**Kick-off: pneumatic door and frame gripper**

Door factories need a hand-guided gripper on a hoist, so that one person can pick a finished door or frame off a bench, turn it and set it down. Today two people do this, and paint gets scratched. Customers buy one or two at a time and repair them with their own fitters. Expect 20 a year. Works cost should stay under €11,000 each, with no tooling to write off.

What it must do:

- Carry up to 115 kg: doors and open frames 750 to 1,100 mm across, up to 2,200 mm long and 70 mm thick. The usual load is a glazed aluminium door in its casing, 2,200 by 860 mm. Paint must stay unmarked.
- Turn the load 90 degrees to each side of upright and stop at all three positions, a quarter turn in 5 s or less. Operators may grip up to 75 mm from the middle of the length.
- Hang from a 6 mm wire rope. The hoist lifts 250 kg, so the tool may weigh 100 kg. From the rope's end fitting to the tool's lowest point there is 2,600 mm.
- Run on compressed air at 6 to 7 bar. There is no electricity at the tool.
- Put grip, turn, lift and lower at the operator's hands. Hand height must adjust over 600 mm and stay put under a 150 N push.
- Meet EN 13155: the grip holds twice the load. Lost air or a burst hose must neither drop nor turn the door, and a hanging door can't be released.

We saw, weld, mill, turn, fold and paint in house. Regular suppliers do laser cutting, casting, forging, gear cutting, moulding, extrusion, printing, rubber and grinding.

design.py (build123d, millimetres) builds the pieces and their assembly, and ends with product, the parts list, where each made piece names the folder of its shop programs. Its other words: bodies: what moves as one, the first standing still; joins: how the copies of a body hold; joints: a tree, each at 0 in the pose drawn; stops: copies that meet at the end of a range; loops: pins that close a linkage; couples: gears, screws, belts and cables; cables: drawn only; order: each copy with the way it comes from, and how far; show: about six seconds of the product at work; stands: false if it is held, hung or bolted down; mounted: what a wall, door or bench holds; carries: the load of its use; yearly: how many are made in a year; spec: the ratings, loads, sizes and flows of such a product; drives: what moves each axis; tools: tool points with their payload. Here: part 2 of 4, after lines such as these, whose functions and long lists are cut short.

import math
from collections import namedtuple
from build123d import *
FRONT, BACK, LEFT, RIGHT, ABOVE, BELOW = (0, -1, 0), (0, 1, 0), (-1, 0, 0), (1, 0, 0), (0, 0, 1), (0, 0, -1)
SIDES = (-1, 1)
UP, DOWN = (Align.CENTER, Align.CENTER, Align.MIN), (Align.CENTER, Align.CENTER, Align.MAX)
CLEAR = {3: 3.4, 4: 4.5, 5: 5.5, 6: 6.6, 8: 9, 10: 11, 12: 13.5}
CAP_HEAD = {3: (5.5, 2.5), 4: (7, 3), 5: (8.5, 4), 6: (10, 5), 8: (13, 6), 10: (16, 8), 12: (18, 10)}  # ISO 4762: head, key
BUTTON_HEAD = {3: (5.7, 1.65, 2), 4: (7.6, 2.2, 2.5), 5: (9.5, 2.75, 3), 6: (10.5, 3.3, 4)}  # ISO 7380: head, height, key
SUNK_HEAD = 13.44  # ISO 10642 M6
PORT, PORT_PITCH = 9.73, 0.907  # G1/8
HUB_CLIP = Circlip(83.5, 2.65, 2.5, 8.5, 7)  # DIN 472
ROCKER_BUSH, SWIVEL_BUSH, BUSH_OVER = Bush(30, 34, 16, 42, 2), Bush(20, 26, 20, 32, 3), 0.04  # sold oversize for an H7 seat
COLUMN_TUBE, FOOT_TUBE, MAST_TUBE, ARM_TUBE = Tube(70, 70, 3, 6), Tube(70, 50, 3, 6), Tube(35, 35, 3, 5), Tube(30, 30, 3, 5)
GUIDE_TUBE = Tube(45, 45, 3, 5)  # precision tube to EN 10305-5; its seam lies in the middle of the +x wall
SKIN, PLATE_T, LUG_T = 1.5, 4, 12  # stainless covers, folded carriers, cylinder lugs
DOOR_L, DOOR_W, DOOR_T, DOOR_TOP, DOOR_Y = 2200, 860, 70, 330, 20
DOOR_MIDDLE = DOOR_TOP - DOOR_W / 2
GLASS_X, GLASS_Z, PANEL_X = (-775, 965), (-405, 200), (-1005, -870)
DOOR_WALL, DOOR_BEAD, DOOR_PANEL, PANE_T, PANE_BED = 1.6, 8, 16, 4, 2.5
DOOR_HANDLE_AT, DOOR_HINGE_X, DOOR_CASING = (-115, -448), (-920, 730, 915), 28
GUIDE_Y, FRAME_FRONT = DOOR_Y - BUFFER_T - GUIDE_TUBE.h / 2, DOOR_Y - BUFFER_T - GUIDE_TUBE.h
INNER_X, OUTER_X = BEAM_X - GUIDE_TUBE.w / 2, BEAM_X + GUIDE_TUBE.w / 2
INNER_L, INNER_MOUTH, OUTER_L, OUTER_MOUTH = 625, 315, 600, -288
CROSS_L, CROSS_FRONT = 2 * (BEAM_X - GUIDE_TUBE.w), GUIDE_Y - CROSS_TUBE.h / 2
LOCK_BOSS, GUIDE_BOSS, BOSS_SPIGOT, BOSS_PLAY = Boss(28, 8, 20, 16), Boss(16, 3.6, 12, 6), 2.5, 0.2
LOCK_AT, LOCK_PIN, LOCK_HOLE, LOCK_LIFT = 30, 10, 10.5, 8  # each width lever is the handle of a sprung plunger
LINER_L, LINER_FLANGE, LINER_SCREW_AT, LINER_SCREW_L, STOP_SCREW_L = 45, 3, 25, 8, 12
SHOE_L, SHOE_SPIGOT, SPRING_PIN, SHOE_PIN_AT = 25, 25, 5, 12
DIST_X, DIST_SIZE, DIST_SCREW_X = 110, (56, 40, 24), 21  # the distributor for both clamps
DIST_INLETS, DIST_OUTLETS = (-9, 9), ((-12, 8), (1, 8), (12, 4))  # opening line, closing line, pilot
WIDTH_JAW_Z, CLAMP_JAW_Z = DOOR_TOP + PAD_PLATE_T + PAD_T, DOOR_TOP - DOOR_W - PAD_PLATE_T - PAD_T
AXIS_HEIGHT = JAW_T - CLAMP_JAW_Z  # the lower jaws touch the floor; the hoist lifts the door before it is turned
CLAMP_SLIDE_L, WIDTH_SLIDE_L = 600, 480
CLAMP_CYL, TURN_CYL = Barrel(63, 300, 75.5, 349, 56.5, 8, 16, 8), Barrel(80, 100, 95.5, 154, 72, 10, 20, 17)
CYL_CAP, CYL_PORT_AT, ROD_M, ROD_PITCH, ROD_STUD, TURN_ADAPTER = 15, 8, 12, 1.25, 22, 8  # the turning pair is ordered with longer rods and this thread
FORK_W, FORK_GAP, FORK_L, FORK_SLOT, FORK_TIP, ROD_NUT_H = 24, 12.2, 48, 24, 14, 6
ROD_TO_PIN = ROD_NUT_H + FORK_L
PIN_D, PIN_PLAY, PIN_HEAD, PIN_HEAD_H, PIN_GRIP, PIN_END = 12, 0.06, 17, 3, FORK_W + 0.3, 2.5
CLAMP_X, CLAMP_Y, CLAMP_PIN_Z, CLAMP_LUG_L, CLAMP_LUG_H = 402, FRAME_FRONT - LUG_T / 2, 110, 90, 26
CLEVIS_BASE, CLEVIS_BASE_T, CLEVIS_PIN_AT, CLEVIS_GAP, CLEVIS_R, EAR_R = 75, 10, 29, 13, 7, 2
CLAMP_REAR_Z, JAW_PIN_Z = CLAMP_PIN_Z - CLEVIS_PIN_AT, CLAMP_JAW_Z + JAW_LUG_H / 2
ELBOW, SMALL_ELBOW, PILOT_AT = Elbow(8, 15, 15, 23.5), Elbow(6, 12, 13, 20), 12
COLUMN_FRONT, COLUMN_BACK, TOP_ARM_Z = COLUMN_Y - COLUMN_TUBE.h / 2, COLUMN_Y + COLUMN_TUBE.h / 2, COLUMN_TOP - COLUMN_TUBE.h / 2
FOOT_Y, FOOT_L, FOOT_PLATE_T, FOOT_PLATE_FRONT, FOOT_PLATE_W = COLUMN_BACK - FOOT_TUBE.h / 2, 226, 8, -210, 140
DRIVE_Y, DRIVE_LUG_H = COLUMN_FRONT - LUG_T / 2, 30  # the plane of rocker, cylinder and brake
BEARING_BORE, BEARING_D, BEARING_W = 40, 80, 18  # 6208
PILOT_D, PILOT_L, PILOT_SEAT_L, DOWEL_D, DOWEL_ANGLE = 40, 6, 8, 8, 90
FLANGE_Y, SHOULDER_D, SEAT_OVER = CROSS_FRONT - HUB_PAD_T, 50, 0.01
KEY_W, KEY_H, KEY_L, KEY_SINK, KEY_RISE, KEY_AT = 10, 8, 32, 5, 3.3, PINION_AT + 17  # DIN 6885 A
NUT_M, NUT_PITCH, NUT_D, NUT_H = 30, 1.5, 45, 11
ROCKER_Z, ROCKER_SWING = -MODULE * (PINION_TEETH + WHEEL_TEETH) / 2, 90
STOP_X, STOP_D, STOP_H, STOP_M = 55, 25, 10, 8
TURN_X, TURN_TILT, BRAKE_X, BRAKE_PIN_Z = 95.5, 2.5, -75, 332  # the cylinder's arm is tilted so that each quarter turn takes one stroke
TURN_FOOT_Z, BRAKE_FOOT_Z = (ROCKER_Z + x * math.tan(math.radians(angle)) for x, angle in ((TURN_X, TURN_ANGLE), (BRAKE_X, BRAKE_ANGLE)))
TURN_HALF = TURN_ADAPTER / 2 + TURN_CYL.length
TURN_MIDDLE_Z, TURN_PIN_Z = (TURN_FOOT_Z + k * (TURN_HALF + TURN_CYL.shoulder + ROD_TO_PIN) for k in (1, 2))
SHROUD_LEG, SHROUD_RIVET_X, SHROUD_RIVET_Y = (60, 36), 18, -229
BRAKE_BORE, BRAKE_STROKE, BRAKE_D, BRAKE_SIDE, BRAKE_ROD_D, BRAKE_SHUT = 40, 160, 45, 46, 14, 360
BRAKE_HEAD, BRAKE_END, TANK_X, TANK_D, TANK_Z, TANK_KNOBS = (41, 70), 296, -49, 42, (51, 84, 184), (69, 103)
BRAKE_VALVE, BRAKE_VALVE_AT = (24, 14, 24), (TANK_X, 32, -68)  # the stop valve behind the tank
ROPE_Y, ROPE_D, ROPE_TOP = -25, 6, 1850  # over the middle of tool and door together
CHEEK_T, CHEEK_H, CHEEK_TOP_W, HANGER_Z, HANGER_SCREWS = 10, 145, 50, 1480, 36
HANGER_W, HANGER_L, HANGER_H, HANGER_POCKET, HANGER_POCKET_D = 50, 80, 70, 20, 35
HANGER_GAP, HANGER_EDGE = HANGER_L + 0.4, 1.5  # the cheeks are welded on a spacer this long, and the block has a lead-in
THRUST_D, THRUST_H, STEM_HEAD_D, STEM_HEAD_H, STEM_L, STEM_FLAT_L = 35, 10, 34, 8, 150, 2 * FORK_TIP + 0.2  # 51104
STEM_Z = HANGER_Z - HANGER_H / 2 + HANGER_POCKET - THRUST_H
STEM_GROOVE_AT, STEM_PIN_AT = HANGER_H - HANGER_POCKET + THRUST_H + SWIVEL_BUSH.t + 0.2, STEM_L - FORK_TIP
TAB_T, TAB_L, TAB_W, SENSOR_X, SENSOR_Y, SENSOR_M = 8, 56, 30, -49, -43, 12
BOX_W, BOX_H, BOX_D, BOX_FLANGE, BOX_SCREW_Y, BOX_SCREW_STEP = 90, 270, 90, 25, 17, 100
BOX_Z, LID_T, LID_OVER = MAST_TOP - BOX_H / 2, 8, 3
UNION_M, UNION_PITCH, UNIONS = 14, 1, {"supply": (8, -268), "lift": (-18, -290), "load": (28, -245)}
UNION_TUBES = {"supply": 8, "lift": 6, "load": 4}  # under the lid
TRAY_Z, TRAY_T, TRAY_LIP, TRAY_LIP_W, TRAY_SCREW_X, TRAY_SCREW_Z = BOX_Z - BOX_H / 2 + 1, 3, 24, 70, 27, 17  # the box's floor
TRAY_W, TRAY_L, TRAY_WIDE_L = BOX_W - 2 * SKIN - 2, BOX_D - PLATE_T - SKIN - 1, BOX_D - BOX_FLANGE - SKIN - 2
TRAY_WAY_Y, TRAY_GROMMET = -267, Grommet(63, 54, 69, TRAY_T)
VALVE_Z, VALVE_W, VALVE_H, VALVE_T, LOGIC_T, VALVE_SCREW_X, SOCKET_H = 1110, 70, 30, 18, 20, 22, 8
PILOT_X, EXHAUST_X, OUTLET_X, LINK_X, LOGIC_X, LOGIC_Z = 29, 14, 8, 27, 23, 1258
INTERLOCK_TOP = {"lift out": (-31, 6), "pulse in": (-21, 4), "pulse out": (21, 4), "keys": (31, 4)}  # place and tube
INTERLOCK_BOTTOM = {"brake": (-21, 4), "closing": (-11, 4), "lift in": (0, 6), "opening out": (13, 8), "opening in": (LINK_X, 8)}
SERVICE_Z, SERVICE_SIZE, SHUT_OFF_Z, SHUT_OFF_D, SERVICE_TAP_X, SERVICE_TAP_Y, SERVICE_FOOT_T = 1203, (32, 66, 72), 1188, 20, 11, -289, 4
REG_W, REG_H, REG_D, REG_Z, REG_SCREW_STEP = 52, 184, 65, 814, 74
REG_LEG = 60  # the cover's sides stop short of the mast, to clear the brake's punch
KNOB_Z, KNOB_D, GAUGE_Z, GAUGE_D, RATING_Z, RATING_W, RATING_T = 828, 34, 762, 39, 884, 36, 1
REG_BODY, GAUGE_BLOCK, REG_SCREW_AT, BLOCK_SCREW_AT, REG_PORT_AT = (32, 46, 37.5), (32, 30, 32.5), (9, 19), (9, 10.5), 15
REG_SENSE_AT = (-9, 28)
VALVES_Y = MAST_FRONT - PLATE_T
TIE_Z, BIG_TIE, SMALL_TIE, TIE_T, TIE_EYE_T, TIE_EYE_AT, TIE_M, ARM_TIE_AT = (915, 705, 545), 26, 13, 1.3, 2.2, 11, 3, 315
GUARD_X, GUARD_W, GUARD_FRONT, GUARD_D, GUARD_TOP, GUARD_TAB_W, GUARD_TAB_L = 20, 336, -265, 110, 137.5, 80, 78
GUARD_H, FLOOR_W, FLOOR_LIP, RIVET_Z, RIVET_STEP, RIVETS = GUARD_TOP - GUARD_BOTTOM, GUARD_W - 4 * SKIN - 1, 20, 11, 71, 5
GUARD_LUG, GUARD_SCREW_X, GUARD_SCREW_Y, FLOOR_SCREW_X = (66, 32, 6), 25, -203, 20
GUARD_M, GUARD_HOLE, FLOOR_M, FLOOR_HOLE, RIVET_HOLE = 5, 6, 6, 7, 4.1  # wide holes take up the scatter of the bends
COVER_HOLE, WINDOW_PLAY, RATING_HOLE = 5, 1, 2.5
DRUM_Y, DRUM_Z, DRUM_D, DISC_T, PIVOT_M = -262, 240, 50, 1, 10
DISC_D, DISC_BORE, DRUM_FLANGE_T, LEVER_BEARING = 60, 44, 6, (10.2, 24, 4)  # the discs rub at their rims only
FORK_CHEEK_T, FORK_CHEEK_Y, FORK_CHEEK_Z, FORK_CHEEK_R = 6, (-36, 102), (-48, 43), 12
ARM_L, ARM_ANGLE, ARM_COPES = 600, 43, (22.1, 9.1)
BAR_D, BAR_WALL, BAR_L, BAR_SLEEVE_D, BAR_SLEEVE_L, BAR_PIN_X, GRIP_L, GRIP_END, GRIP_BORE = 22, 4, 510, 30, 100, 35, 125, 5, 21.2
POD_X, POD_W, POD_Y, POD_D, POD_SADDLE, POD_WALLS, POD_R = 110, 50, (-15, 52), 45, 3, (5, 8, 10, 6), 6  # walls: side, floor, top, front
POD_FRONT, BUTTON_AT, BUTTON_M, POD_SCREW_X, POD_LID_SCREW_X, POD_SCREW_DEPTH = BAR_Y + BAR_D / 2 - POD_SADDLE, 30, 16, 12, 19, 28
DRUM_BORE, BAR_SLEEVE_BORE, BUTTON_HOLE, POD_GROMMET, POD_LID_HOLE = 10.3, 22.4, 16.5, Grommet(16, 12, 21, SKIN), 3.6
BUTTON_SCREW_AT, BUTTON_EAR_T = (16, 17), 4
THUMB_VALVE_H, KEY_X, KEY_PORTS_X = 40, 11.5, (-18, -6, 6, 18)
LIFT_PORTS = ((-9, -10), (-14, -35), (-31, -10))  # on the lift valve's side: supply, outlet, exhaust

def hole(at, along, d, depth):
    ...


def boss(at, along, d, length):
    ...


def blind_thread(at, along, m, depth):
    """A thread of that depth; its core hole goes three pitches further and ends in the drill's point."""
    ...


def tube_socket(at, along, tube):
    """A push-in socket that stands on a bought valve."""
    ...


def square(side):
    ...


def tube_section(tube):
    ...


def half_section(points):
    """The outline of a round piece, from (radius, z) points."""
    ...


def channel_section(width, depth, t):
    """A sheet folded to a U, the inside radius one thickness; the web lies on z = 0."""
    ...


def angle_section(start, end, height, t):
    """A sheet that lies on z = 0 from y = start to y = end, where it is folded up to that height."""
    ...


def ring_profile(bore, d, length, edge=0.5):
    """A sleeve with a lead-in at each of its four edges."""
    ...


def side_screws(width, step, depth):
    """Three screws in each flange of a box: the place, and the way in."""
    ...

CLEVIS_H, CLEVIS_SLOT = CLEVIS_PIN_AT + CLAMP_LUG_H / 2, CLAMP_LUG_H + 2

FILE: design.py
def make_rear_clevis():
    with BuildPart() as clevis:
        with BuildSketch():
            RectangleRounded(CLEVIS_BASE, CLEVIS_BASE, CLEVIS_R)
            with Locations(*square(CLAMP_CYL.bolts)):  # ISO 21287, bore 63
                Circle(CLEAR[8] / 2, mode=Mode.SUBTRACT)
        extrude(amount=CLEVIS_BASE_T)
        with BuildSketch():
            RectangleRounded(CLAMP_LUG_H, FORK_W, EAR_R)
        extrude(amount=CLEVIS_H)
        with Locations((0, 0, CLEVIS_H)):
            Box(CLEVIS_BASE, CLEVIS_GAP, CLEVIS_SLOT, align=DOWN, mode=Mode.SUBTRACT)
        hole((0, -FORK_W / 2, CLEVIS_PIN_AT), BACK, PIN_D, FORK_W)
    return clevis.part


# ---------------------------------------------------------------- guard and boxes

RELIEF_W, RELIEF_L = 2, 3 * SKIN  # beside the guard's top tab
GUARD_RIVETS = [(k - (RIVETS - 1) / 2) * RIVET_STEP for k in range(RIVETS)]


def make_guard():
    top = GUARD_H / 2
    with BuildPart() as guard:
        extrude(channel_section(GUARD_W, GUARD_D, SKIN), amount=top, both=True)
        with Locations((GUARD_X, top, 0)):
            Box(GUARD_TAB_W + 2 * RELIEF_W, RELIEF_L, SKIN, align=(Align.CENTER, Align.MAX, Align.MIN), mode=Mode.SUBTRACT)
        extrude(Pos(GUARD_X, 0, 0) * angle_section(top - 2 * RELIEF_L, top, GUARD_TAB_L, SKIN), amount=GUARD_TAB_W / 2, both=True)
        for side in SIDES:
            hole((GUARD_X + side * GUARD_SCREW_X, top, GUARD_SCREW_Y - GUARD_FRONT), FRONT, GUARD_HOLE, SKIN)
        for x in GUARD_RIVETS:
            hole((x, RIVET_Z - top, 0), ABOVE, RIVET_HOLE, SKIN)
    return guard.part


FLOOR_L = GUARD_D - SKIN


def make_guard_floor():
    with BuildPart() as floor:
        extrude(angle_section(-FLOOR_L, 0, FLOOR_LIP, SKIN), amount=FLOOR_W / 2, both=True)
        for x in GUARD_RIVETS:
            hole((x, 0, RIVET_Z), FRONT, RIVET_HOLE, SKIN)
        for side in SIDES:
            hole((GUARD_X + side * FLOOR_SCREW_X, GUARD_FRONT + SKIN - DRIVE_Y, 0), ABOVE, FLOOR_HOLE, SKIN)
            hole((GUARD_X + side * SHROUD_RIVET_X, GUARD_FRONT + SKIN - SHROUD_RIVET_Y, 0), ABOVE, RIVET_HOLE, SKIN)
    return floor.part


def make_valve_cover():
    with BuildPart() as cover:
        extrude(channel_section(BOX_W, BOX_D, SKIN), amount=BOX_H / 2, both=True)
        for at, along in side_screws(BOX_W, BOX_SCREW_STEP, BOX_D - BOX_SCREW_Y):
            hole(at, along, COVER_HOLE, SKIN)
        hole((0, SHUT_OFF_Z - BOX_Z, 0), ABOVE, SHUT_OFF_D + WINDOW_PLAY, SKIN)
    return cover.part


def make_box_floor():
    with BuildPart() as floor:
        extrude(angle_section(-TRAY_L, 0, TRAY_LIP, TRAY_T), amount=TRAY_LIP_W / 2, both=True)
        with Locations((0, -TRAY_L, 0)):
            Box(TRAY_W, TRAY_WIDE_L, TRAY_T, align=(Align.CENTER, Align.MIN, Align.MIN))  # wider beyond the valve plate's flanges
        hole((0, TRAY_WAY_Y - VALVES_Y, 0), ABOVE, TRAY_GROMMET.hole, TRAY_T)
        for side in SIDES:
            hole((side * TRAY_SCREW_X, 0, TRAY_SCREW_Z), FRONT, COVER_HOLE, TRAY_T)
    return floor.part


RATING_RIVETS = [(side * (RATING_W / 2 - 5), RATING_W / 2 - 5) for side in SIDES]


def make_regulator_cover():
    with BuildPart() as cover:
        extrude(channel_section(REG_W, REG_LEG, SKIN), amount=REG_H / 2, both=True)
        for at, along in side_screws(REG_W, REG_SCREW_STEP, REG_D - BOX_SCREW_Y):
            hole(at, along, COVER_HOLE, SKIN)
        hole((0, KNOB_Z - REG_Z, 0), ABOVE, KNOB_D + WINDOW_PLAY, SKIN)
        hole((0, GAUGE_Z - REG_Z, 0), ABOVE, GAUGE_D + WINDOW_PLAY, SKIN)
        for x, y in RATING_RIVETS:
            hole((x, RATING_Z + y - REG_Z, 0), ABOVE, RATING_HOLE, SKIN)
    return cover.part


def make_rating_plate():
    with BuildPart() as plate:
        with BuildSketch():
            RectangleRounded(RATING_W, RATING_W, 2)
            with Locations(*RATING_RIVETS):
                Circle(RATING_HOLE / 2, mode=Mode.SUBTRACT)
        extrude(amount=RATING_T)
    return plate.part


PORT_CORE, PORT_DEPTH = 8.8, 8


def make_gauge_block():  # a tee with three G1/8 ports
    _, high, deep = GAUGE_BLOCK
    with BuildPart() as block:
        Box(*GAUGE_BLOCK, align=UP)
        hole((0, -high / 2, REG_PORT_AT), BACK, PORT_CORE, high)
        hole((0, 0, deep), BELOW, PORT_CORE, PORT_DEPTH + 4)
        with Locations(Plane((0, 0, deep - PORT_DEPTH - 4), z_dir=BELOW)):
            Cone(PORT_CORE / 2, 0, 0.3 * PORT_CORE, align=UP, mode=Mode.SUBTRACT)  # the drill's point opens into the passage
        hole((0, 0, deep), BELOW, PORT, PORT_DEPTH + 2)
        for side in SIDES:
            hole((0, side * high / 2, REG_PORT_AT), (0, -side, 0), PORT, PORT_DEPTH)
            hole((side * BLOCK_SCREW_AT[0], side * BLOCK_SCREW_AT[1], 0), ABOVE, CLEAR[4], deep)
    return block.part


# ---------------------------------------------------------------- handle

DRUM_L = COLUMN_TUBE.w - 2 * DISC_T


def make_handle_drum():
    with BuildPart() as drum:
        revolve(half_section(ring_profile(DRUM_BORE, DISC_D, DRUM_L)), axis=Axis.Z)
        with BuildSketch(Plane.XZ):
            with Locations((DRUM_D / 2, DRUM_FLANGE_T)):
                Rectangle(DISC_D - DRUM_D, DRUM_L - 2 * DRUM_FLANGE_T, align=Align.MIN)
        revolve(axis=Axis.Z, mode=Mode.SUBTRACT)
    return drum.part


def make_friction_disc():
    with BuildPart() as disc:
        with BuildSketch():
            Circle(DISC_D / 2)
            Circle(DISC_BORE / 2, mode=Mode.SUBTRACT)
        extrude(amount=DISC_T)
    return disc.part


def make_handle_arm():
    with BuildPart() as arm:
        extrude(Pos(0, 0, ARM_COPES[0]) * tube_section(ARM_TUBE), amount=ARM_L - sum(ARM_COPES))
        hole((-ARM_TUBE.w, 0, 0), RIGHT, DRUM_D, 2 * ARM_TUBE.w)  # saddles for drum and sleeve
        hole((-ARM_TUBE.w, 0, ARM_L), RIGHT, BAR_SLEEVE_D, 2 * ARM_TUBE.w)
        hole((-ARM_TUBE.w, 0, ARM_TIE_AT - TIE_EYE_AT), RIGHT, TIE_M, 2 * ARM_TUBE.w)
    return arm.part


def make_bar_sleeve():
    with BuildPart() as sleeve:
        revolve(half_section(ring_profile(BAR_SLEEVE_BORE, BAR_SLEEVE_D, BAR_SLEEVE_L)), axis=Axis.Z)
        for side in SIDES:
            hole((0, BAR_SLEEVE_D / 2, BAR_SLEEVE_L / 2 + side * BAR_PIN_X), FRONT, SPRING_PIN, BAR_SLEEVE_D)  # cross pins
    return sleeve.part


BAR_TAPS = [side * POD_X + k * POD_SCREW_X for side in SIDES for k in SIDES]


def make_handlebar():  # 22 mm, for standard grips
    with BuildPart() as bar:
        with BuildSketch():
            Circle(BAR_D / 2)
            Circle(BAR_D / 2 - BAR_WALL, mode=Mode.SUBTRACT)
        extrude(amount=BAR_L / 2, both=True)
        for z in BAR_TAPS:
            hole((0, 0, z), RIGHT, 4, BAR_D)
        for side in SIDES:
            hole((0, BAR_D / 2, side * BAR_PIN_X), FRONT, SPRING_PIN, BAR_D)
    return bar.part


POD_POCKET = (POD_W - 2 * POD_WALLS[0], POD_Y[0] + POD_WALLS[1], POD_Y[1] - POD_WALLS[2])  # width, bottom, top
POD_LID_THREAD = 5.5


def make_button_housing():
    with BuildPart() as housing:
        with Locations((0, sum(POD_Y) / 2, 0)):
            Box(POD_W, POD_Y[1] - POD_Y[0], POD_D, align=DOWN)
        chamfer(housing.edges().group_by(Axis.Z)[0], 1)
        with BuildSketch(Plane.XY.offset(-POD_D)):  # open at the back
            with Locations((0, (POD_POCKET[1] + POD_POCKET[2]) / 2)):
                RectangleRounded(POD_POCKET[0], POD_POCKET[2] - POD_POCKET[1], POD_R)
        extrude(amount=POD_D - POD_WALLS[3], mode=Mode.SUBTRACT)
        hole((-POD_W, 0, BAR_D / 2 - POD_SADDLE), RIGHT, BAR_D, 2 * POD_W)  # saddle on the bar
        hole((0, BUTTON_AT, 0), BELOW, BUTTON_HOLE, POD_WALLS[3])
        for side in SIDES:
            hole((side * POD_SCREW_X, 0, 0), BELOW, CLEAR[4], POD_WALLS[3])
            hole((side * BUTTON_SCREW_AT[0], BUTTON_SCREW_AT[1], 0), BELOW, CLEAR[3], POD_WALLS[3])
            hole((side * POD_SCREW_X, POD_Y[0], -POD_SCREW_DEPTH), BACK, 4, POD_WALLS[1])
            blind_thread((side * POD_LID_SCREW_X, POD_Y[1], -POD_SCREW_DEPTH / 2), FRONT, 3, POD_LID_THREAD)
    return housing.part


def make_housing_lid():
    with BuildPart() as lid:
        extrude(angle_section(POD_Y[0], POD_Y[1] + SKIN, POD_D + SKIN, SKIN), amount=POD_W / 2, both=True)
        hole((0, BUTTON_AT, 0), ABOVE, POD_GROMMET.hole, SKIN)  # grommet
        for side in SIDES:
            hole((side * POD_LID_SCREW_X, POD_Y[1], POD_D + SKIN - POD_SCREW_DEPTH / 2), BACK, POD_LID_HOLE, SKIN)
    return lid.part


# ---------------------------------------------------------------- bought: fasteners and bearings


def key_socket(z, across, depth):
    with Locations((0, 0, z)):
        for angle in (0, 60, 120):
            Box(across, across * math.tan(math.radians(30)), depth, rotation=(0, 0, angle), align=DOWN, mode=Mode.SUBTRACT)


def shank(m, length):
    return [(0, -length), (m / 2 - 0.5, -length), (m / 2, 0.5 - length)]


def hexagon(across):
    with BuildSketch() as outline:
        RegularPolygon(across / 2, 6, major_radius=False)
    return outline.sketch


def make_cap_screw(m, length):
    head, key = CAP_HEAD[m]
    with BuildPart() as screw:
        revolve(half_section([*shank(m, length), (m / 2, 0), (head / 2, 0), (head / 2, 0.9 * m), (head / 2 - 0.1 * m, m), (0, m)]), axis=Axis.Z)
        key_socket(m, key, 0.55 * m)
    return screw.part


def make_button_screw(m, length):
    head, high, key = BUTTON_HEAD[m]
    with BuildPart() as screw:
        with BuildSketch(Plane.XZ):
            with BuildLine():
                Polyline((0.2 * head, high), (0, high), *shank(m, length), (m / 2, 0), (head / 2, 0), (head / 2, 0.15 * high))
                RadiusArc((head / 2, 0.15 * high), (0.2 * head, high), -0.6 * head)
            make_face()
        revolve(axis=Axis.Z)
        key_socket(high, key, 0.6 * high)
    return screw.part


def make_pad_screw():
    with BuildPart() as screw:
        revolve(half_section([*shank(6, 16), (3, 3 - SUNK_HEAD / 2), (SUNK_HEAD / 2, 0), (0, 0)]), axis=Axis.Z)
        key_socket(0, 4, 2.6)
    return screw.part


def make_nut(m, across, high):
    with BuildPart() as nut:
        extrude(hexagon(across), amount=high)
        hole((0, 0, 0), ABOVE, m, high)
    return nut.part


def make_washer(bore, d, t):
    with BuildPart() as washer:
        Cylinder(d / 2, t, align=UP)
        hole((0, 0, 0), ABOVE, bore, t)
    return washer.part


def make_pivot_bolt():
    with BuildPart() as bolt:
        with BuildSketch(Plane.XZ):
            with BuildLine():
                Polyline((0, 5), *shank(PIVOT_M, 100), (PIVOT_M / 2, 0), (12, 0), (12, 0.8))
                RadiusArc((12, 0.8), (0, 5), -20)
            make_face()
        revolve(axis=Axis.Z)
        Box(PIVOT_M, PIVOT_M, FORK_CHEEK_T, align=DOWN)
    return bolt.part


def make_blind_rivet(d, grip):
    with BuildPart() as rivet:
        revolve(half_section([(0.3 * d, 0.4 * d), (0.7 * d, 0.33 * d), (1.05 * d, 0.15 * d), (1.05 * d, 0), (d / 2, 0), (d / 2, -grip), (0.72 * d, -grip),
                              (0.72 * d, -grip - 0.5 * d), (0.5 * d, -grip - d), (0.3 * d, -grip - d)]), axis=Axis.Z)
    return rivet.part


def make_dowel(length):
    r = DOWEL_D / 2
    with BuildPart() as dowel:
        revolve(half_section([(0, 0), (r - 0.8, 0), (r, 0.8), (r, length - 0.8), (r - 0.8, length), (0, length)]), axis=Axis.Z)
    return dowel.part


def make_spring_pin(length):
    with BuildPart() as pin:
        Cylinder(SPRING_PIN / 2, length)
        Cylinder(SPRING_PIN / 2 - 1, length, mode=Mode.SUBTRACT)
        Box(SPRING_PIN, 0.6, length, align=(Align.MIN, Align.CENTER, Align.CENTER), mode=Mode.SUBTRACT)
    return pin.part


def make_shaft_circlip(clip):
    r = clip.groove / 2
    with BuildPart() as ring:
        with BuildSketch():
            with Locations((0, 0.2 * clip.back)):
                Circle(r + 0.8 * clip.back)
            Rectangle(3 * clip.lug, r + clip.lug, align=(Align.CENTER, Align.MAX))
            Circle(r + clip.lug, mode=Mode.INTERSECT)
            Circle(r, mode=Mode.SUBTRACT)
            Rectangle(clip.lug, 2 * (r + clip.lug), align=(Align.CENTER, Align.MAX), mode=Mode.SUBTRACT)
            with PolarLocations(r + clip.lug / 2, 2, -90 - math.degrees(clip.lug / (r + clip.lug / 2)), 2 * math.degrees(clip.lug / (r + clip.lug / 2)), endpoint=True):
                Circle(0.85, mode=Mode.SUBTRACT)
        extrude(amount=clip.t)
    return ring.part


def make_hub_circlip():
    r = HUB_CLIP.groove / 2
    with BuildPart() as ring:
        with BuildSketch():
            Circle(r)
            with Locations((0, -0.2 * HUB_CLIP.back)):
                Circle(r - 0.8 * HUB_CLIP.back, mode=Mode.SUBTRACT)
            with Locations((0, -r)):
                Rectangle(24, 2 * HUB_CLIP.lug)
            Circle(r, mode=Mode.INTERSECT)
            Rectangle(10, 2 * r, align=(Align.CENTER, Align.MAX), mode=Mode.SUBTRACT)
            with Locations(*[(side * 8.5, 5.5 - r) for side in SIDES]):
                Circle(1.5, mode=Mode.SUBTRACT)
        extrude(amount=HUB_CLIP.t)
    return ring.part


def make_flanged_bush(bush):
    a, b = bush.bore / 2, (bush.d + BUSH_OVER) / 2
    with BuildPart() as body:
        revolve(half_section([(a, bush.t), (bush.flange / 2, bush.t), (bush.flange / 2, 0), (b, 0), (b, bush.t - bush.length + 0.6), (b - 0.4, bush.t - bush.length), (a, bush.t - bush.length)]), axis=Axis.Z)
    return body.part


BALL_D, BALL_TRACK = 12, (BEARING_BORE + BEARING_D) / 4


def make_bearing_inner_ring():
    with BuildPart() as ring:
        revolve(half_section(ring_profile(BEARING_BORE, 52.6, BEARING_W, 0.8)), axis=Axis.Z)
        with Locations((0, 0, BEARING_W / 2)):
            Torus(BALL_TRACK, BALL_D / 2 + 0.03, mode=Mode.SUBTRACT)
    return ring.part


def make_bearing_outer_ring():  # with its balls and seals
    with BuildPart() as ring:
        revolve(half_section(ring_profile(52.8, BEARING_D, BEARING_W, 0.8)), axis=Axis.Z)
        for z in (0, BEARING_W - 0.8):
            hole((0, 0, z), ABOVE, 69, 0.8)
        with Locations((0, 0, BEARING_W / 2)):
            Torus(BALL_TRACK, BALL_D / 2)
    return ring.part


THRUST_BALL, THRUST_BALLS, THRUST_TRACK = 5.556, 13, (SWIVEL_BUSH.bore + THRUST_D) / 4


def make_thrust_washer(bore, d):
    with BuildPart() as washer:
        Cylinder(d / 2, (THRUST_H - 0.55 * THRUST_BALL) / 2, align=UP)
        hole((0, 0, 0), ABOVE, bore, THRUST_H)
        fillet(washer.edges().filter_by(GeomType.CIRCLE).group_by(Axis.Z)[0], 0.3)
        with Locations((0, 0, THRUST_H / 2 + 0.02 * THRUST_BALL - 0.02)):
            Torus(THRUST_TRACK, 0.52 * THRUST_BALL, mode=Mode.SUBTRACT)
    return washer.part


def make_thrust_balls():
    with BuildPart() as balls:
        with Locations((0, 0, THRUST_H / 2)):
            Cylinder(THRUST_TRACK + 0.58 * THRUST_BALL, 0.35 * THRUST_BALL)  # the cage
            Cylinder(THRUST_TRACK - 0.58 * THRUST_BALL, THRUST_H, mode=Mode.SUBTRACT)
            with PolarLocations(THRUST_TRACK, THRUST_BALLS):
                Sphere(THRUST_BALL / 2)
    return balls.part


def make_key():
    with BuildPart() as key:
        with BuildSketch():
            SlotOverall(KEY_L, KEY_W)
        extrude(amount=KEY_H)
        chamfer(key.edges().group_by(Axis.Z)[-1], 0.5)
    return key.part


def make_locknut():
    with BuildPart() as nut:
        revolve(half_section(ring_profile(NUT_M, NUT_D, NUT_H)), axis=Axis.Z)
        with PolarLocations(NUT_D / 2, 4):
            Box(4, 5, NUT_H, align=UP, mode=Mode.SUBTRACT)
    return nut.part


def make_stop_buffer():
    with BuildPart() as stop:
        Cylinder(STOP_D / 2, STOP_H, align=UP)
        fillet(stop.edges().group_by(Axis.Z)[-1], 1.5)
        Cylinder(STOP_M / 2, FOOT_PLATE_T, align=DOWN)
    return stop.part


def make_grease_nipple():
    with BuildPart() as nipple:
        extrude(hexagon(7), amount=3)
        revolve(half_section([(0.6, -5.5), (3, -5.5), (3, 0), (2.9, 3), (2, 5), (2, 7), (3.25, 8.5), (3.25, 9.5), (1.8, 11.5), (0.6, 11.5)]), axis=Axis.Z)
    return nipple.part


def make_lever(length, hub, z, shank_d, shank_l):
    """Its hub stands at that height. A shank below it is a pin; with none, the hub is tapped to that diameter."""
    seat, top, tip = z + 6, z + 1.4 * hub, z + 2.1 * hub
    with BuildPart() as lever:
        for x, high, wide, thick in ((0, top - 0.42 * hub, 0.31, 0.25), (0.3 * length, top - 0.2 * hub, 0.27, 0.21), (0.65 * length, tip - 0.42 * hub, 0.32, 0.22), (length, tip - 0.2 * hub, 0.34, 0.2)):
            with BuildSketch(Plane((x, 0, high), x_dir=BACK, z_dir=RIGHT)):
                Ellipse(wide * hub, thick * hub)
        loft()
        revolve(half_section([(0, z), (0.36 * hub, z), (0.36 * hub, seat), (hub / 2, seat), (0.44 * hub, top - 1.5), (0.36 * hub, top), (0, top)]), axis=Axis.Z)
        if shank_l:
            revolve(half_section([*shank(shank_d, shank_l), (shank_d / 2, z), (0, z)]), axis=Axis.Z)
        else:
            hole((0, 0, z), ABOVE, shank_d, 1.8 * shank_d)
    return lever.part


PLUNGER_TOP = 24


def make_width_plunger():
    """From the guide's face: its thread ends flush with the inside of the wall, and its locknut sits on the boss."""
    with BuildPart() as body:
        boss((0, 0, -GUIDE_TUBE.wall), ABOVE, LOCK_BOSS.m, GUIDE_TUBE.wall + PLUNGER_TOP)
        extrude(Pos(0, 0, LOCK_BOSS.high) * hexagon(24), amount=8)
        hole((0, 0, -GUIDE_TUBE.wall), ABOVE, LOCK_PIN + 0.1, GUIDE_TUBE.wall + PLUNGER_TOP)
    return body.part


def make_hose_tie(bundle):
    """The eye seats on z = 0; the bundle runs along x, TIE_EYE_AT further on."""
    with BuildPart() as tie:
        with BuildSketch():
            with Locations((TIE_EYE_AT / 2, 0)):
                SlotCenterToCenter(TIE_EYE_AT, 9)
            Circle(CLEAR[TIE_M] / 2, mode=Mode.SUBTRACT)
        extrude(amount=TIE_EYE_T)
        with BuildSketch(Plane((TIE_EYE_AT, 0, tie_axis(bundle)), x_dir=BACK, z_dir=RIGHT)):
            Circle(bundle / 2 + TIE_T)
            with Locations((0, bundle / 2 + 3)):
                Rectangle(7, 6)
            Circle(bundle / 2, mode=Mode.SUBTRACT)
        extrude(amount=2.4, both=True)
    return tie.part


def tie_axis(bundle):
    return TIE_EYE_T + 1 + bundle / 2


def make_grommet(size):
    seat, bore, flange = size.hole / 2, size.bore / 2, size.flange / 2
    with BuildPart() as grommet:
        revolve(half_section([(bore, 2), (flange, 2), (flange, 0), (seat, 0), (seat, -size.panel), (flange, -size.panel), (flange, -size.panel - 2), (bore, -size.panel - 2)]), axis=Axis.Z)
    return grommet.part


def make_grip():
    with BuildPart() as grip:
        with BuildSketch(Plane.XZ):
            with BuildLine():
                Spline((14.5, 0), (14.3, 22), (15.2, 45), (17.3, 75), (16.6, 105), (14.5, GRIP_L - 2))
                Polyline((14.5, GRIP_L - 2), (12.5, GRIP_L), (0, GRIP_L), (0, GRIP_L - GRIP_END), (GRIP_BORE / 2, GRIP_L - GRIP_END), (GRIP_BORE / 2, 0), (14.5, 0))
            make_face()
        revolve(axis=Axis.Z)
    return grip.part


# ---------------------------------------------------------------- bought: cylinders, brake and rope end


def barrel_section(side):
    with BuildSketch() as section:
        RectangleRounded(side - 1.5, side - 1.5, 0.12 * side)
        with PolarLocations(side / 2, 4):
            Rectangle(6, 4, mode=Mode.SUBTRACT)  # sensor grooves
        with PolarLocations(side / 2, 4):
            with GridLocations(0, 0.66 * side, 1, 2):
                Rectangle(5, 2.5, mode=Mode.SUBTRACT)  # creases beside the screw channels
    return section.sketch


def cap_section(side):
    with BuildSketch() as section:
        RectangleRounded(side, side, 0.1 * side)
    return section.sketch


def air_port(barrel, way, z, inward):
    """A G1/8 port in an end cap, and its passage into the bore."""
    hole((way[0] * barrel.side / 2, way[1] * barrel.side / 2, z), (-way[0], -way[1], 0), PORT, PORT_DEPTH - 1)
    hole((way[0] * barrel.side / 2, way[1] * barrel.side / 2, z), (-way[0], -way[1], 0), 4, barrel.side / 2 - 14)
    hole((way[0] * 16, way[1] * 16, z), (0, 0, inward), 3, CYL_CAP)


def make_clamp_cylinder():
    c = CLAMP_CYL
    with BuildPart() as body:
        extrude(barrel_section(c.side), amount=c.length)
        for z in (0, c.length - CYL_CAP):
            extrude(Pos(0, 0, z) * cap_section(c.side), amount=CYL_CAP)
        hole((0, 0, CYL_CAP), ABOVE, c.bore, c.length - 2 * CYL_CAP)
        hole((0, 0, CYL_CAP), ABOVE, c.rod + 0.1, c.length)
        for z, inward in ((0, 1), (c.length, -1)):
            air_port(c, RIGHT, z + inward * CYL_PORT_AT, inward)
            for x, y in square(c.bolts):
                hole((x, y, z), (0, 0, inward), c.bolt, 14)
    return body.part


TURN_PORTS = [(side * z, side * inward) for side in (1, -1) for z, inward in ((TURN_HALF - CYL_PORT_AT, -1), (TURN_ADAPTER / 2 + CYL_PORT_AT, 1))[::side]]  # at the back, from the top down


def make_turn_cylinder():
    c = TURN_CYL
    with BuildPart() as body:
        extrude(barrel_section(c.side), amount=TURN_HALF, both=True)
        for side in SIDES:
            for z in (TURN_ADAPTER / 2, TURN_HALF - CYL_CAP):
                extrude(Pos(0, 0, side * z) * cap_section(c.side), amount=side * CYL_CAP)
            boss((0, 0, side * TURN_HALF), (0, 0, side), 2 * c.rod, 11)
            hole((0, 0, side * (TURN_ADAPTER / 2 + CYL_CAP)), (0, 0, side), c.bore, c.length - 2 * CYL_CAP)
            hole((0, 0, side * (TURN_ADAPTER / 2 + CYL_CAP)), (0, 0, side), c.rod + 0.1, c.length)
            for x, y in square(c.bolts):
                hole((x, y, side * TURN_HALF), (0, 0, -side), c.bolt, 14)
        for z, inward in TURN_PORTS:
            air_port(c, BACK, z, inward)
    return body.part


def make_piston_rod(barrel):
    """Drawn right in; z = 0 is the cylinder's rear face."""
    start, end, shoulder = CYL_CAP + 0.1, barrel.length - CYL_CAP - barrel.stroke - 0.1, barrel.length + barrel.shoulder
    with BuildPart() as rod:
        revolve(half_section([(0, start), (barrel.bore / 2 - 0.05, start), (barrel.bore / 2 - 0.05, end), (barrel.rod / 2, end), (barrel.rod / 2, shoulder), (ROD_M / 2, shoulder),
                              (ROD_M / 2, shoulder + ROD_STUD - 1), (ROD_M / 2 - 1, shoulder + ROD_STUD), (0, shoulder + ROD_STUD)]), axis=Axis.Z)
    return rod.part


def fork_jaws(length):
    """Two jaws round a pin along y at the origin; the root lies toward -z."""
    with Locations((0, 0, FORK_TIP)):
        Box(FORK_W, FORK_W, FORK_TIP + length, align=DOWN)
        Box(FORK_W, FORK_GAP, FORK_TIP + FORK_SLOT, align=DOWN, mode=Mode.SUBTRACT)
    hole((0, -FORK_W / 2, 0), BACK, PIN_D, FORK_W)


def make_rod_fork():  # ISO 8140, M12 x 1.25
    with BuildPart() as fork:
        fork_jaws(FORK_SLOT + 6)
        chamfer(fork.edges().filter_by(Axis.Y).group_by(Axis.Z)[-1], 5)
        boss((0, 0, -FORK_L), ABOVE, 20, FORK_L - FORK_SLOT)
        hole((0, 0, -FORK_L), ABOVE, ROD_M, FORK_L - FORK_SLOT)
    return fork.part


def make_rope_socket():
    with BuildPart() as socket:
        fork_jaws(FORK_SLOT + 4)
        chamfer(socket.edges().filter_by(Axis.Y).group_by(Axis.Z)[-1], 6)
        with BuildSketch(Plane.XZ):
            Polygon((-FORK_W / 2, -FORK_SLOT), (-16, -45), (-16, -74), (-8, -68), (14, -66), (16, -45), (FORK_W / 2, -FORK_SLOT), align=None)
        extrude(amount=FORK_W / 2 - 2, both=True)
        hole((0, 0, -75), ABOVE, ROPE_D + 0.5, 40)
    return socket.part


def make_brake_barrel():
    """It hangs from its pin at the origin."""
    with BuildPart() as barrel:
        fork_jaws(FORK_SLOT + 1)
        chamfer(barrel.edges().filter_by(Axis.Y).group_by(Axis.Z)[-1], 5)
        extrude(Pos(0, 0, -BRAKE_HEAD[0]) * cap_section(BRAKE_SIDE - 4), amount=BRAKE_HEAD[0] - FORK_SLOT)
        boss((0, 0, -BRAKE_HEAD[0]), BELOW, BRAKE_D - 3, BRAKE_HEAD[1] - BRAKE_HEAD[0])
        boss((0, 0, -BRAKE_HEAD[1]), BELOW, BRAKE_D, BRAKE_END - BRAKE_HEAD[1])
        extrude(Pos(0, 0, -BRAKE_END) * cap_section(BRAKE_SIDE), amount=CYL_CAP)
        hole((0, 0, CYL_CAP - BRAKE_END), ABOVE, BRAKE_BORE, BRAKE_STROKE + 30.2)
        hole((0, 0, -BRAKE_END), ABOVE, BRAKE_ROD_D + 0.1, CYL_CAP)
    return barrel.part


def make_brake_head():
    with BuildPart() as head:
        extrude(Pos(0, 0, -BRAKE_HEAD[1]) * cap_section(BRAKE_SIDE + 2), amount=BRAKE_HEAD[1] - BRAKE_HEAD[0])
        hole((0, 0, 0), BELOW, BRAKE_D - 3, BRAKE_HEAD[1])
    return head.part

def make_brake_tank():
    with BuildPart() as tank:
        extrude(Pos(TANK_X, 0, -TANK_Z[1]) * cap_section(-2 * TANK_X - BRAKE_SIDE - 2), amount=TANK_Z[1] - TANK_Z[0])
        boss((TANK_X, 0, -TANK_Z[1]), BELOW, TANK_D, TANK_Z[2] - TANK_Z[1])
        for z in (TANK_Z[1] + 6, TANK_Z[2]):
            boss((TANK_X, 0, -z), ABOVE, TANK_D + 4, 6)
        for z in TANK_KNOBS:  # a throttle for each way
            for d, start, length in ((14, 18, 22), (18, 40, 6), (8, 46, 6), (18, 52, 9)):
                boss((TANK_X - start, 0, -z), LEFT, d, length)
        for side in SIDES:  # two screws in the tank's collar
            head = (TANK_X + side * 9, -TANK_D / 2 - 4, -TANK_Z[1] - 4)
            boss(head, BACK, 7, 8)
            hole(head, BACK, 3, 2)
        with Locations(BRAKE_VALVE_AT):
            Box(*BRAKE_VALVE)
        tube_socket(Vector(BRAKE_VALVE_AT) + Vector(BRAKE_VALVE[0] / 2, 0), RIGHT, 4)
    return tank.part


def make_brake_rod():
    """Drawn right in, under the barrel's pin."""
    shoulder, piston = ROD_TO_PIN - BRAKE_SHUT, CYL_CAP - BRAKE_END + BRAKE_STROKE + 0.1
    with BuildPart() as rod:
        boss((0, 0, piston), ABOVE, BRAKE_BORE - 0.1, 30)
        boss((0, 0, piston), BELOW, BRAKE_ROD_D, piston - shoulder)
        boss((0, 0, shoulder), BELOW, ROD_M, ROD_STUD)
    return rod.part




def make_elbow(elbow, piloted=False):
    """A piloted one is a check valve: it has a head for its poppet, and a second socket beside the first."""
    with BuildPart() as body:
        extrude(hexagon(13), amount=5)
        boss((0, 0, -6), ABOVE, PORT, 6)
        boss((0, 0, 0), ABOVE, elbow.d - 2, elbow.height)
        boss((-elbow.d / 2, 0, elbow.height), RIGHT, elbow.d, elbow.reach + elbow.d / 2)
        chamfer(body.edges().filter_by(GeomType.CIRCLE).group_by(Axis.X)[-1], 1)
        if piloted:
            boss((0, 0, 5), ABOVE, elbow.d + 2, elbow.height + 6)
            boss((0, 0, elbow.height), BACK, 8, PILOT_AT + 4)
            boss((0, PILOT_AT, elbow.height), RIGHT, 8, elbow.reach - SOCKET_H)
            tube_socket((elbow.reach - SOCKET_H, PILOT_AT, elbow.height), RIGHT, 4)
        hole((0, 0, -6), ABOVE, 4, elbow.height + 6)
        hole((-2.5, 0, elbow.height), RIGHT, 5, elbow.reach)
        hole((elbow.reach, 0, elbow.height), LEFT, elbow.tube + 0.2, 16)
    return body.part


FITTING_H, UNION_H = 19, 18


def make_straight_fitting():
    with BuildPart() as body:
        extrude(hexagon(14), amount=6)
        boss((0, 0, -6), ABOVE, PORT, 6)
        boss((0, 0, 0), ABOVE, 13.5, FITTING_H)
        hole((0, 0, -6), ABOVE, 5.6, FITTING_H)
        hole((0, 0, FITTING_H), BELOW, 8.2, 16)
    return body.part


def make_bulkhead_union(tube):
    """For an 8 mm tube above the lid, and that tube below it."""
    with BuildPart() as body:
        extrude(hexagon(16), amount=6)
        boss((0, 0, 0), BELOW, UNION_M, LID_T)
        boss((0, 0, UNION_H), BELOW, 12.5, 2 * UNION_H + LID_T)
        hole((0, 0, UNION_H), BELOW, 0.7 * tube, 2 * UNION_H + LID_T)
        hole((0, 0, UNION_H), BELOW, 8.2, 16)
        hole((0, 0, -UNION_H - LID_T), ABOVE, tube + 0.2, 16)
    return body.part


FUSE_D, FUSE_L, FUSE_STEM = 12, 28, 15


def make_hose_fuse():
    """Its stem plugs into the lift union; the tube goes into its lower end."""
    seat = UNION_TUBES["lift"] + 0.2
    with BuildPart() as fuse:
        boss((0, 0, 0), BELOW, FUSE_D, FUSE_L)
        boss((0, 0, 0), ABOVE, seat, FUSE_STEM)
        hole((0, 0, FUSE_STEM), BELOW, 4, FUSE_STEM + FUSE_L)
        hole((0, 0, -FUSE_L), ABOVE, seat, 16)
    return fuse.part


def make_silencer():
    with BuildPart() as body:
        extrude(hexagon(12), amount=4)
        boss((0, 0, -6), ABOVE, PORT, 6)
        with Locations((0, 0, 4)):
            Cone(5.5, 3.5, 16, align=UP)
        hole((0, 0, -6), ABOVE, 5, 18)
    return body.part


def valve_block(width, thick, top, bottom):
    """A flat valve with sockets (x, tube) on its two long edges, and two screw holes."""
    Box(width, VALVE_H, thick, align=UP)
    for side, ports in ((1, top), (-1, bottom)):
        for x, tube in ports:
            tube_socket((x, side * VALVE_H / 2, VALVE_T / 2), (0, side, 0), tube)
    for side in SIDES:
        hole((side * VALVE_SCREW_X, 0, 0), ABOVE, CLEAR[4], thick)


def exhaust_ports():
    for side in SIDES:
        hole((side * EXHAUST_X, VALVE_H / 2, VALVE_T / 2), FRONT, PORT, PORT_DEPTH)


def make_clamp_valve():
    with BuildPart() as valve:
        valve_block(VALVE_W, VALVE_T, [(0, 8), (PILOT_X, 4)], [(-OUTLET_X, 8), (LINK_X, 8)])
        exhaust_ports()
    return valve.part


def make_turn_valve():
    """Two valves on one supply: the first works the lower cylinder, the second the upper."""
    ports = [(-PILOT_X, 4), (-OUTLET_X, 6), (OUTLET_X, 6)]
    with BuildPart() as valve:
        valve_block(VALVE_W, 2 * VALVE_T, [(0, 8), (PILOT_X, 4)], ports)
        for x, tube in ports:
            tube_socket((x, -VALVE_H / 2, 1.5 * VALVE_T), FRONT, tube)
        exhaust_ports()
    return valve.part


def make_grip_interlock():
    with BuildPart() as block:
        valve_block(VALVE_W + 2, LOGIC_T, INTERLOCK_TOP.values(), INTERLOCK_BOTTOM.values())
    return block.part


def make_two_hand_valve():
    with BuildPart() as valve:
        valve_block(56, LOGIC_T, [(-LOGIC_X, 4)], [(side * LOGIC_X, 4) for side in SIDES])
    return valve.part


def make_service_unit():
    _, high, deep = SERVICE_SIZE
    with BuildPart() as unit:
        Box(*SERVICE_SIZE, align=UP)
        fillet(unit.edges().filter_by(Axis.Y).group_by(Axis.Z)[-1], 2)
        Box(2 * VALVE_SCREW_X + 12, 14, SERVICE_FOOT_T, align=UP)
        for side in SIDES:
            hole((side * VALVE_SCREW_X, 0, 0), ABOVE, CLEAR[4], SERVICE_FOOT_T)
        for x, tube in ((-SERVICE_TAP_X, 4), (SERVICE_TAP_X, 6)):
            tube_socket((x, -high / 2, VALVES_Y - SERVICE_TAP_Y), FRONT, tube)
        for k in (0.5, 1.5):
            tube_socket((0, -high / 2, k * VALVE_T), FRONT, 8)
        tube_socket((UNIONS["supply"][0], high / 2, VALVES_Y - UNIONS["supply"][1]), BACK, 8)
        boss((0, SHUT_OFF_Z - SERVICE_Z, deep), ABOVE, SHUT_OFF_D, BOX_D - PLATE_T - deep + 4)  # shut-off knob
        with Locations((0, SHUT_OFF_Z - SERVICE_Z, BOX_D - PLATE_T + 4)):
            Box(4, SHUT_OFF_D - 2, 6, align=UP)
    return unit.part


KNOB_STEM = 10


def make_regulator():
    _, high, deep = REG_BODY
    with BuildPart() as body:
        Box(*REG_BODY, align=UP)
        boss((0, 0, deep), ABOVE, 22, REG_D - PLATE_T - deep)
        boss((0, 0, REG_D - PLATE_T), ABOVE, KNOB_STEM, KNOB_STEM)
        for side in SIDES:
            hole((side * REG_SCREW_AT[0], side * REG_SCREW_AT[1], 0), ABOVE, CLEAR[4], deep)
            hole((0, side * high / 2, REG_PORT_AT), (0, -side, 0), 8.2, 14)
        hole((REG_SENSE_AT[0], high / 2, REG_SENSE_AT[1]), FRONT, 4.2, 10)  # gauge port
    return body.part


def make_regulator_knob():
    with BuildPart() as knob:
        with BuildSketch():
            Circle(KNOB_D / 2)
            with PolarLocations(KNOB_D / 2 + 1.2, 12):
                Circle(2.2, mode=Mode.SUBTRACT)
        extrude(amount=22)
        with Locations((0, 0, 22)):
            Cone(KNOB_D / 2 - 1.5, KNOB_D / 2 - 4, 3, align=UP)
        hole((0, 0, 0), ABOVE, KNOB_STEM, KNOB_STEM)
    return knob.part


GAUGE_NECK, GAUGE_DEPTH = 8, 26


def make_gauge_case():
    with BuildPart() as case:
        Box(14, 14, GAUGE_NECK, align=UP)
        boss((0, 0, 0), BELOW, PORT, PORT_DEPTH)
        boss((0, 0, GAUGE_NECK), ABOVE, GAUGE_D - 2, GAUGE_DEPTH)
        boss((0, 0, GAUGE_NECK + GAUGE_DEPTH), BELOW, GAUGE_D, 6)
        hole((0, 0, GAUGE_NECK + GAUGE_DEPTH), BELOW, GAUGE_D - 5, 3)
        boss((0, 0, GAUGE_NECK + GAUGE_DEPTH - 3), ABOVE, 2, 2)
    return case.part


def make_gauge_dial():
    with BuildPart() as dial:
        with BuildSketch():
            Circle(GAUGE_D / 2 - 2.5)
            Circle(1.5, mode=Mode.SUBTRACT)
            with PolarLocations(0.36 * GAUGE_D, 11, -45, 270, endpoint=True):
                Rectangle(3, 0.6, mode=Mode.SUBTRACT)
        extrude(amount=0.5)
    return dial.part


def make_gauge_pointer():
    with BuildPart() as pointer:
        with BuildSketch():
            Circle(2)
            Polygon((-1, -5), (1, -5), (0.3, 13), (-0.3, 13), align=None)
            Circle(1, mode=Mode.SUBTRACT)
        extrude(amount=1)
    return pointer.part


SENSOR_W, SENSOR_H, SENSOR_PORT_X, SENSOR_PORTS = 22, 38, 5, (-10, -20, -30)


def make_load_valve():
    with BuildPart() as valve:
        Box(SENSOR_W, SENSOR_W, SENSOR_H, align=DOWN)
        chamfer(valve.edges().filter_by(Axis.Z), 2)
        boss((0, 0, 0), ABOVE, SENSOR_M, TAB_T + 10)
        for z in SENSOR_PORTS:
            tube_socket((SENSOR_PORT_X, -SENSOR_W / 2, z), FRONT, 4)
    return valve.part


def make_load_valve_cap():
    with BuildPart() as cap:
        extrude(hexagon(17), amount=6)
        revolve(half_section([(0, 6), (7.5, 6), (7.5, 24), (9.5, 26), (9.5, 43), (8, 45), (0, 45)]), axis=Axis.Z)
        hole((0, 0, 0), ABOVE, SENSOR_M, 14)
    return cap.part


def make_distributor():
    """Its inlets are on top; the outlets below go to the left clamp, those on the right to the right one."""
    wide, high, deep = DIST_SIZE
    with BuildPart() as block:
        Box(*DIST_SIZE, align=UP)
        for side, x in zip(SIDES, DIST_INLETS):
            hole((side * DIST_SCREW_X, 0, 0), ABOVE, CLEAR[4], deep)
            tube_socket((x, high / 2, deep / 2), BACK, 8)
        for across, tube in DIST_OUTLETS:
            tube_socket((across, -high / 2, deep / 2), FRONT, tube)
            tube_socket((wide / 2, -across, deep / 2), RIGHT, tube)
    return block.part


BUTTON_DEPTH, BUTTON_PORTS = 24, 2.8


def make_push_button():
    with BuildPart() as button:
        revolve(half_section([(0, -BUTTON_DEPTH), (11, -BUTTON_DEPTH), (11, -POD_WALLS[3]), (BUTTON_M / 2, -POD_WALLS[3]), (BUTTON_M / 2, 5), (5, 5), (5, 10), (3.5, 11.5), (0, 11.5)]), axis=Axis.Z)
        with Locations((0, BUTTON_SCREW_AT[1] - BUTTON_AT, -POD_WALLS[3])):
            Box(2 * BUTTON_SCREW_AT[0] + 7, 10, BUTTON_EAR_T, align=DOWN)  # ears, which keep it from turning
        for side in SIDES:
            hole((side * BUTTON_PORTS, 0, -BUTTON_DEPTH), ABOVE, 4.2, 10)
            hole((side * BUTTON_SCREW_AT[0], BUTTON_SCREW_AT[1] - BUTTON_AT, -POD_WALLS[3]), BELOW, 3, BUTTON_EAR_T)
    return button.part


def make_button_bezel():
    with BuildPart() as bezel:
        revolve(half_section([(BUTTON_M / 2, 0), (12, 0), (12, 3), (10, 5), (BUTTON_M / 2, 5)]), axis=Axis.Z)
    return bezel.part


def thumb_valve_block():
    Box(POD_W, THUMB_VALVE_H, POD_D, align=(Align.CENTER, Align.MAX, Align.MAX))
    for side in SIDES:
        hole((side * POD_SCREW_X, 0, -POD_SCREW_DEPTH), FRONT, CLEAR[4], THUMB_VALVE_H)


def make_key_valve():
    with BuildPart() as valve:
        thumb_valve_block()
        fillet(valve.edges().filter_by(Axis.Z).group_by(Axis.Y)[0], 5)
        with BuildSketch():  # the frame round both keys
            with Locations((0, -THUMB_VALVE_H / 2)):
                RectangleRounded(POD_W - 1, 33, 5)
                RectangleRounded(POD_W - 5, 28, 3, mode=Mode.SUBTRACT)
        extrude(amount=4)
        for side in SIDES:
            hole((side * KEY_X, -THUMB_VALVE_H / 2, 0), BELOW, 8, 8)
        for x in KEY_PORTS_X:
            tube_socket((x, -THUMB_VALVE_H / 2, -POD_D), BELOW, 4)
    return valve.part


def make_turn_key():
    with BuildPart() as key:
        Box(21, 27, 6, align=UP)
        fillet(key.edges().filter_by(Axis.Z), 3)
        chamfer(key.edges().group_by(Axis.Z)[-1], 1)
        boss((0, 0, 0), BELOW, 8, 8)
    return key.part


def make_lift_valve():
    with BuildPart() as valve:
        thumb_valve_block()
        for y, z in LIFT_PORTS:
            hole((-POD_W / 2, y, z), RIGHT, PORT, PORT_DEPTH - 1)
        tube_socket((KEY_PORTS_X[-1], -THUMB_VALVE_H / 2, -POD_D), BELOW, 4)
    return valve.part


def make_lift_lever():
    with BuildPart() as lever:
        with BuildSketch(Plane.XY.offset(4)):
            with Locations((25, 0)):
                RectangleRounded(62, 14, 5)
        extrude(amount=7)
        fillet(lever.edges().group_by(Axis.Z)[-1], 2)
        Box(10, 12, 4, align=UP)
    return lever.part


# ---------------------------------------------------------------- the door that it holds


def make_door():
    """Hollow aluminium sections."""
    openings = [(((x0 + x1) / 2, sum(GLASS_Z) / 2), x1 - x0, GLASS_Z[1] - GLASS_Z[0]) for x0, x1 in (GLASS_X, PANEL_X)]
    with BuildPart() as door:
        with Locations((0, DOOR_MIDDLE, 0)):
            Box(DOOR_L, DOOR_W, DOOR_T, align=DOWN)
            Box(DOOR_L - 2 * DOOR_CASING, DOOR_W - 2 * DOOR_CASING, 1, align=DOWN, mode=Mode.SUBTRACT)  # the seam between casing and leaf
            Box(DOOR_L - 2 * DOOR_CASING - 8, DOOR_W - 2 * DOOR_CASING - 8, 1, align=DOWN)
        for (centre, long, wide), depth in zip(openings, (DOOR_T, DOOR_PANEL)):
            with Locations(centre):
                Box(long, wide, depth, align=DOWN, mode=Mode.SUBTRACT)
                Box(long + 2 * DOOR_BEAD, wide + 2 * DOOR_BEAD, 6, align=DOWN, mode=Mode.SUBTRACT)
        with BuildPart(mode=Mode.SUBTRACT):
            with Locations((0, DOOR_MIDDLE, -DOOR_WALL)):
                Box(DOOR_L - 2 * DOOR_WALL, DOOR_W - 2 * DOOR_WALL, DOOR_T - 2 * DOOR_WALL, align=DOWN)
            for (centre, long, wide), depth in zip(openings, (DOOR_T, DOOR_PANEL)):
                with Locations(centre):
                    Box(long + 2 * DOOR_WALL, wide + 2 * DOOR_WALL, depth + DOOR_WALL, align=DOWN, mode=Mode.SUBTRACT)
                    Box(long + 2 * (DOOR_BEAD + DOOR_WALL), wide + 2 * (DOOR_BEAD + DOOR_WALL), 6 + DOOR_WALL, align=DOWN, mode=Mode.SUBTRACT)
    return door.part


PANE_L, PANE_W = (b - a - 2 * PANE_BED for a, b in (GLASS_X, GLASS_Z))


def make_door_pane():
    with BuildPart() as pane:
        Box(PANE_L, PANE_W, PANE_T)
    return pane.part


def make_door_seal():
    with BuildPart() as seal:
        Box(PANE_L + 2 * PANE_BED, PANE_W + 2 * PANE_BED, 3 * PANE_T)
        Box(PANE_L - 1, PANE_W - 1, PANE_T - 1, mode=Mode.SUBTRACT)
        Box(PANE_L - 2 * PANE_BED, PANE_W - 2 * PANE_BED, 3 * PANE_T, mode=Mode.SUBTRACT)
    return seal.part


def make_door_handle():
    with BuildPart() as handle:
        with BuildSketch():
            with Locations((45, 0)):
                SlotOverall(135, 30)
        extrude(amount=9)
        Cylinder(10, 42, align=UP)
        with BuildSketch(Plane.XY.offset(34)):
            with Locations((-45, 0)):
                SlotOverall(114, 22)
        extrude(amount=11)
        fillet(handle.edges().group_by(Axis.Z)[-1], 3)
    return handle.part


def make_door_hinge():
    with BuildPart() as hinge:
        for side in SIDES:
            boss((side * 1.5, 0, 9), (side, 0, 0), 16, 56)
        Box(100, 5, 9, align=UP)
    return hinge.part


# ---------------------------------------------------------------- places


def on(x, y, z, way=ABOVE, across=None):
    """A place whose z axis points that way, and whose x axis points across."""
    return Plane((x, y, AXIS_HEIGHT + z), x_dir=across or (BACK if way[0] else RIGHT), z_dir=way).location


def lug_at(side, x, y, z):
    """A lug whose eye is at that point and whose free end points to that side."""
    return on(x, y + side * LUG_T / 2, z, (0, -side, 0), (side, 0, 0))


def point(place, *local):
    return list((place * Pos(*local)).position)


def direction(place, *local):
    return list((place * Pos(*local)).position - place.position)


FLIP = Rot(180, 0, 0)
WIDTH_JAWS = [on(side * INNER_X, GUIDE_Y, WIDTH_JAW_Z, BELOW, LEFT) for side in SIDES]
CLAMP_JAWS = [on(side * OUTER_X, GUIDE_Y, CLAMP_JAW_Z) for side in SIDES]
INNER_MOUTHS = [on(side * INNER_X, GUIDE_Y, INNER_MOUTH, BELOW, LEFT) for side in SIDES]
OUTER_MOUTHS = [on(side * OUTER_X, GUIDE_Y, OUTER_MOUTH) for side in SIDES]
JAWS, MOUTHS = WIDTH_JAWS + CLAMP_JAWS, INNER_MOUTHS + OUTER_MOUTHS
TAILS = [jaw * Pos(0, 0, length) for jaw, length in zip(JAWS, (WIDTH_SLIDE_L, WIDTH_SLIDE_L, CLAMP_SLIDE_L, CLAMP_SLIDE_L))]
GUIDE_BOSSES = [mouth * Pos(0, GUIDE_TUBE.h / 2, LINER_SCREW_AT) * Rot(-90, 0, 0) for mouth in MOUTHS]
LOCKS = [on(side * INNER_X, FRAME_FRONT, INNER_MOUTH - LOCK_AT, FRONT, BELOW) for side in SIDES]
CLAMPS = [on(side * CLAMP_X, CLAMP_Y, CLAMP_REAR_Z, BELOW, (side, 0, 0)) for side in SIDES]
CLAMP_ELBOWS = [on(side * (CLAMP_X + CLAMP_CYL.side / 2), CLAMP_Y, CLAMP_REAR_Z - z, (side, 0, 0), way)
                for side in SIDES for z, way in ((CYL_PORT_AT, (0, -0.5, -1)), (CLAMP_CYL.length - CYL_PORT_AT, (0, -0.2, 1)))]
SHAFT, DISTRIBUTOR = on(0, FLANGE_Y, 0, FRONT), on(DIST_X, CROSS_FRONT, 0, FRONT)
ROCKER = on(0, COLUMN_FRONT, ROCKER_Z, FRONT) * Rot(0, 0, ROCKER_SWING / 2)
TURN, BRAKE = on(TURN_X, DRIVE_Y, TURN_MIDDLE_Z), on(BRAKE_X, DRIVE_Y, BRAKE_PIN_Z)
BRAKE_OUT = BRAKE_PIN_Z - BRAKE_FOOT_Z - BRAKE_SHUT
TURN_ELBOWS = [on(TURN_X, DRIVE_Y + TURN_CYL.side / 2, TURN_MIDDLE_Z + z, BACK, aim) for (z, _), aim in zip(TURN_PORTS, (BELOW, (1, 0, -1), BELOW, BELOW))]
FORKS = [*[on(side * CLAMP_X, CLAMP_Y, JAW_PIN_Z, BELOW) for side in SIDES], on(TURN_X, DRIVE_Y, TURN_PIN_Z),
         on(TURN_X, DRIVE_Y, TURN_FOOT_Z, BELOW), on(BRAKE_X, DRIVE_Y, BRAKE_FOOT_Z, BELOW)]
STEM, HANGER = on(0, ROPE_Y, STEM_Z), on(0, ROPE_Y, HANGER_Z - HANGER_H / 2)
PINS = [on(x, y - FORK_W / 2, z, BACK) for x, y, z in (
    *[(side * CLAMP_X, CLAMP_Y, JAW_PIN_Z) for side in SIDES], (TURN_X, DRIVE_Y, TURN_PIN_Z), (TURN_X, DRIVE_Y, TURN_FOOT_Z), (BRAKE_X, DRIVE_Y, BRAKE_FOOT_Z),
    *[(side * CLAMP_X, CLAMP_Y, CLAMP_PIN_Z) for side in SIDES], (BRAKE_X, DRIVE_Y, BRAKE_PIN_Z), (0, ROPE_Y, STEM_Z + STEM_PIN_AT))]
HANGER_FACES = [on(0, ROPE_Y + side * (HANGER_GAP / 2 + CHEEK_T), HANGER_Z, (0, side, 0)) for side in SIDES]
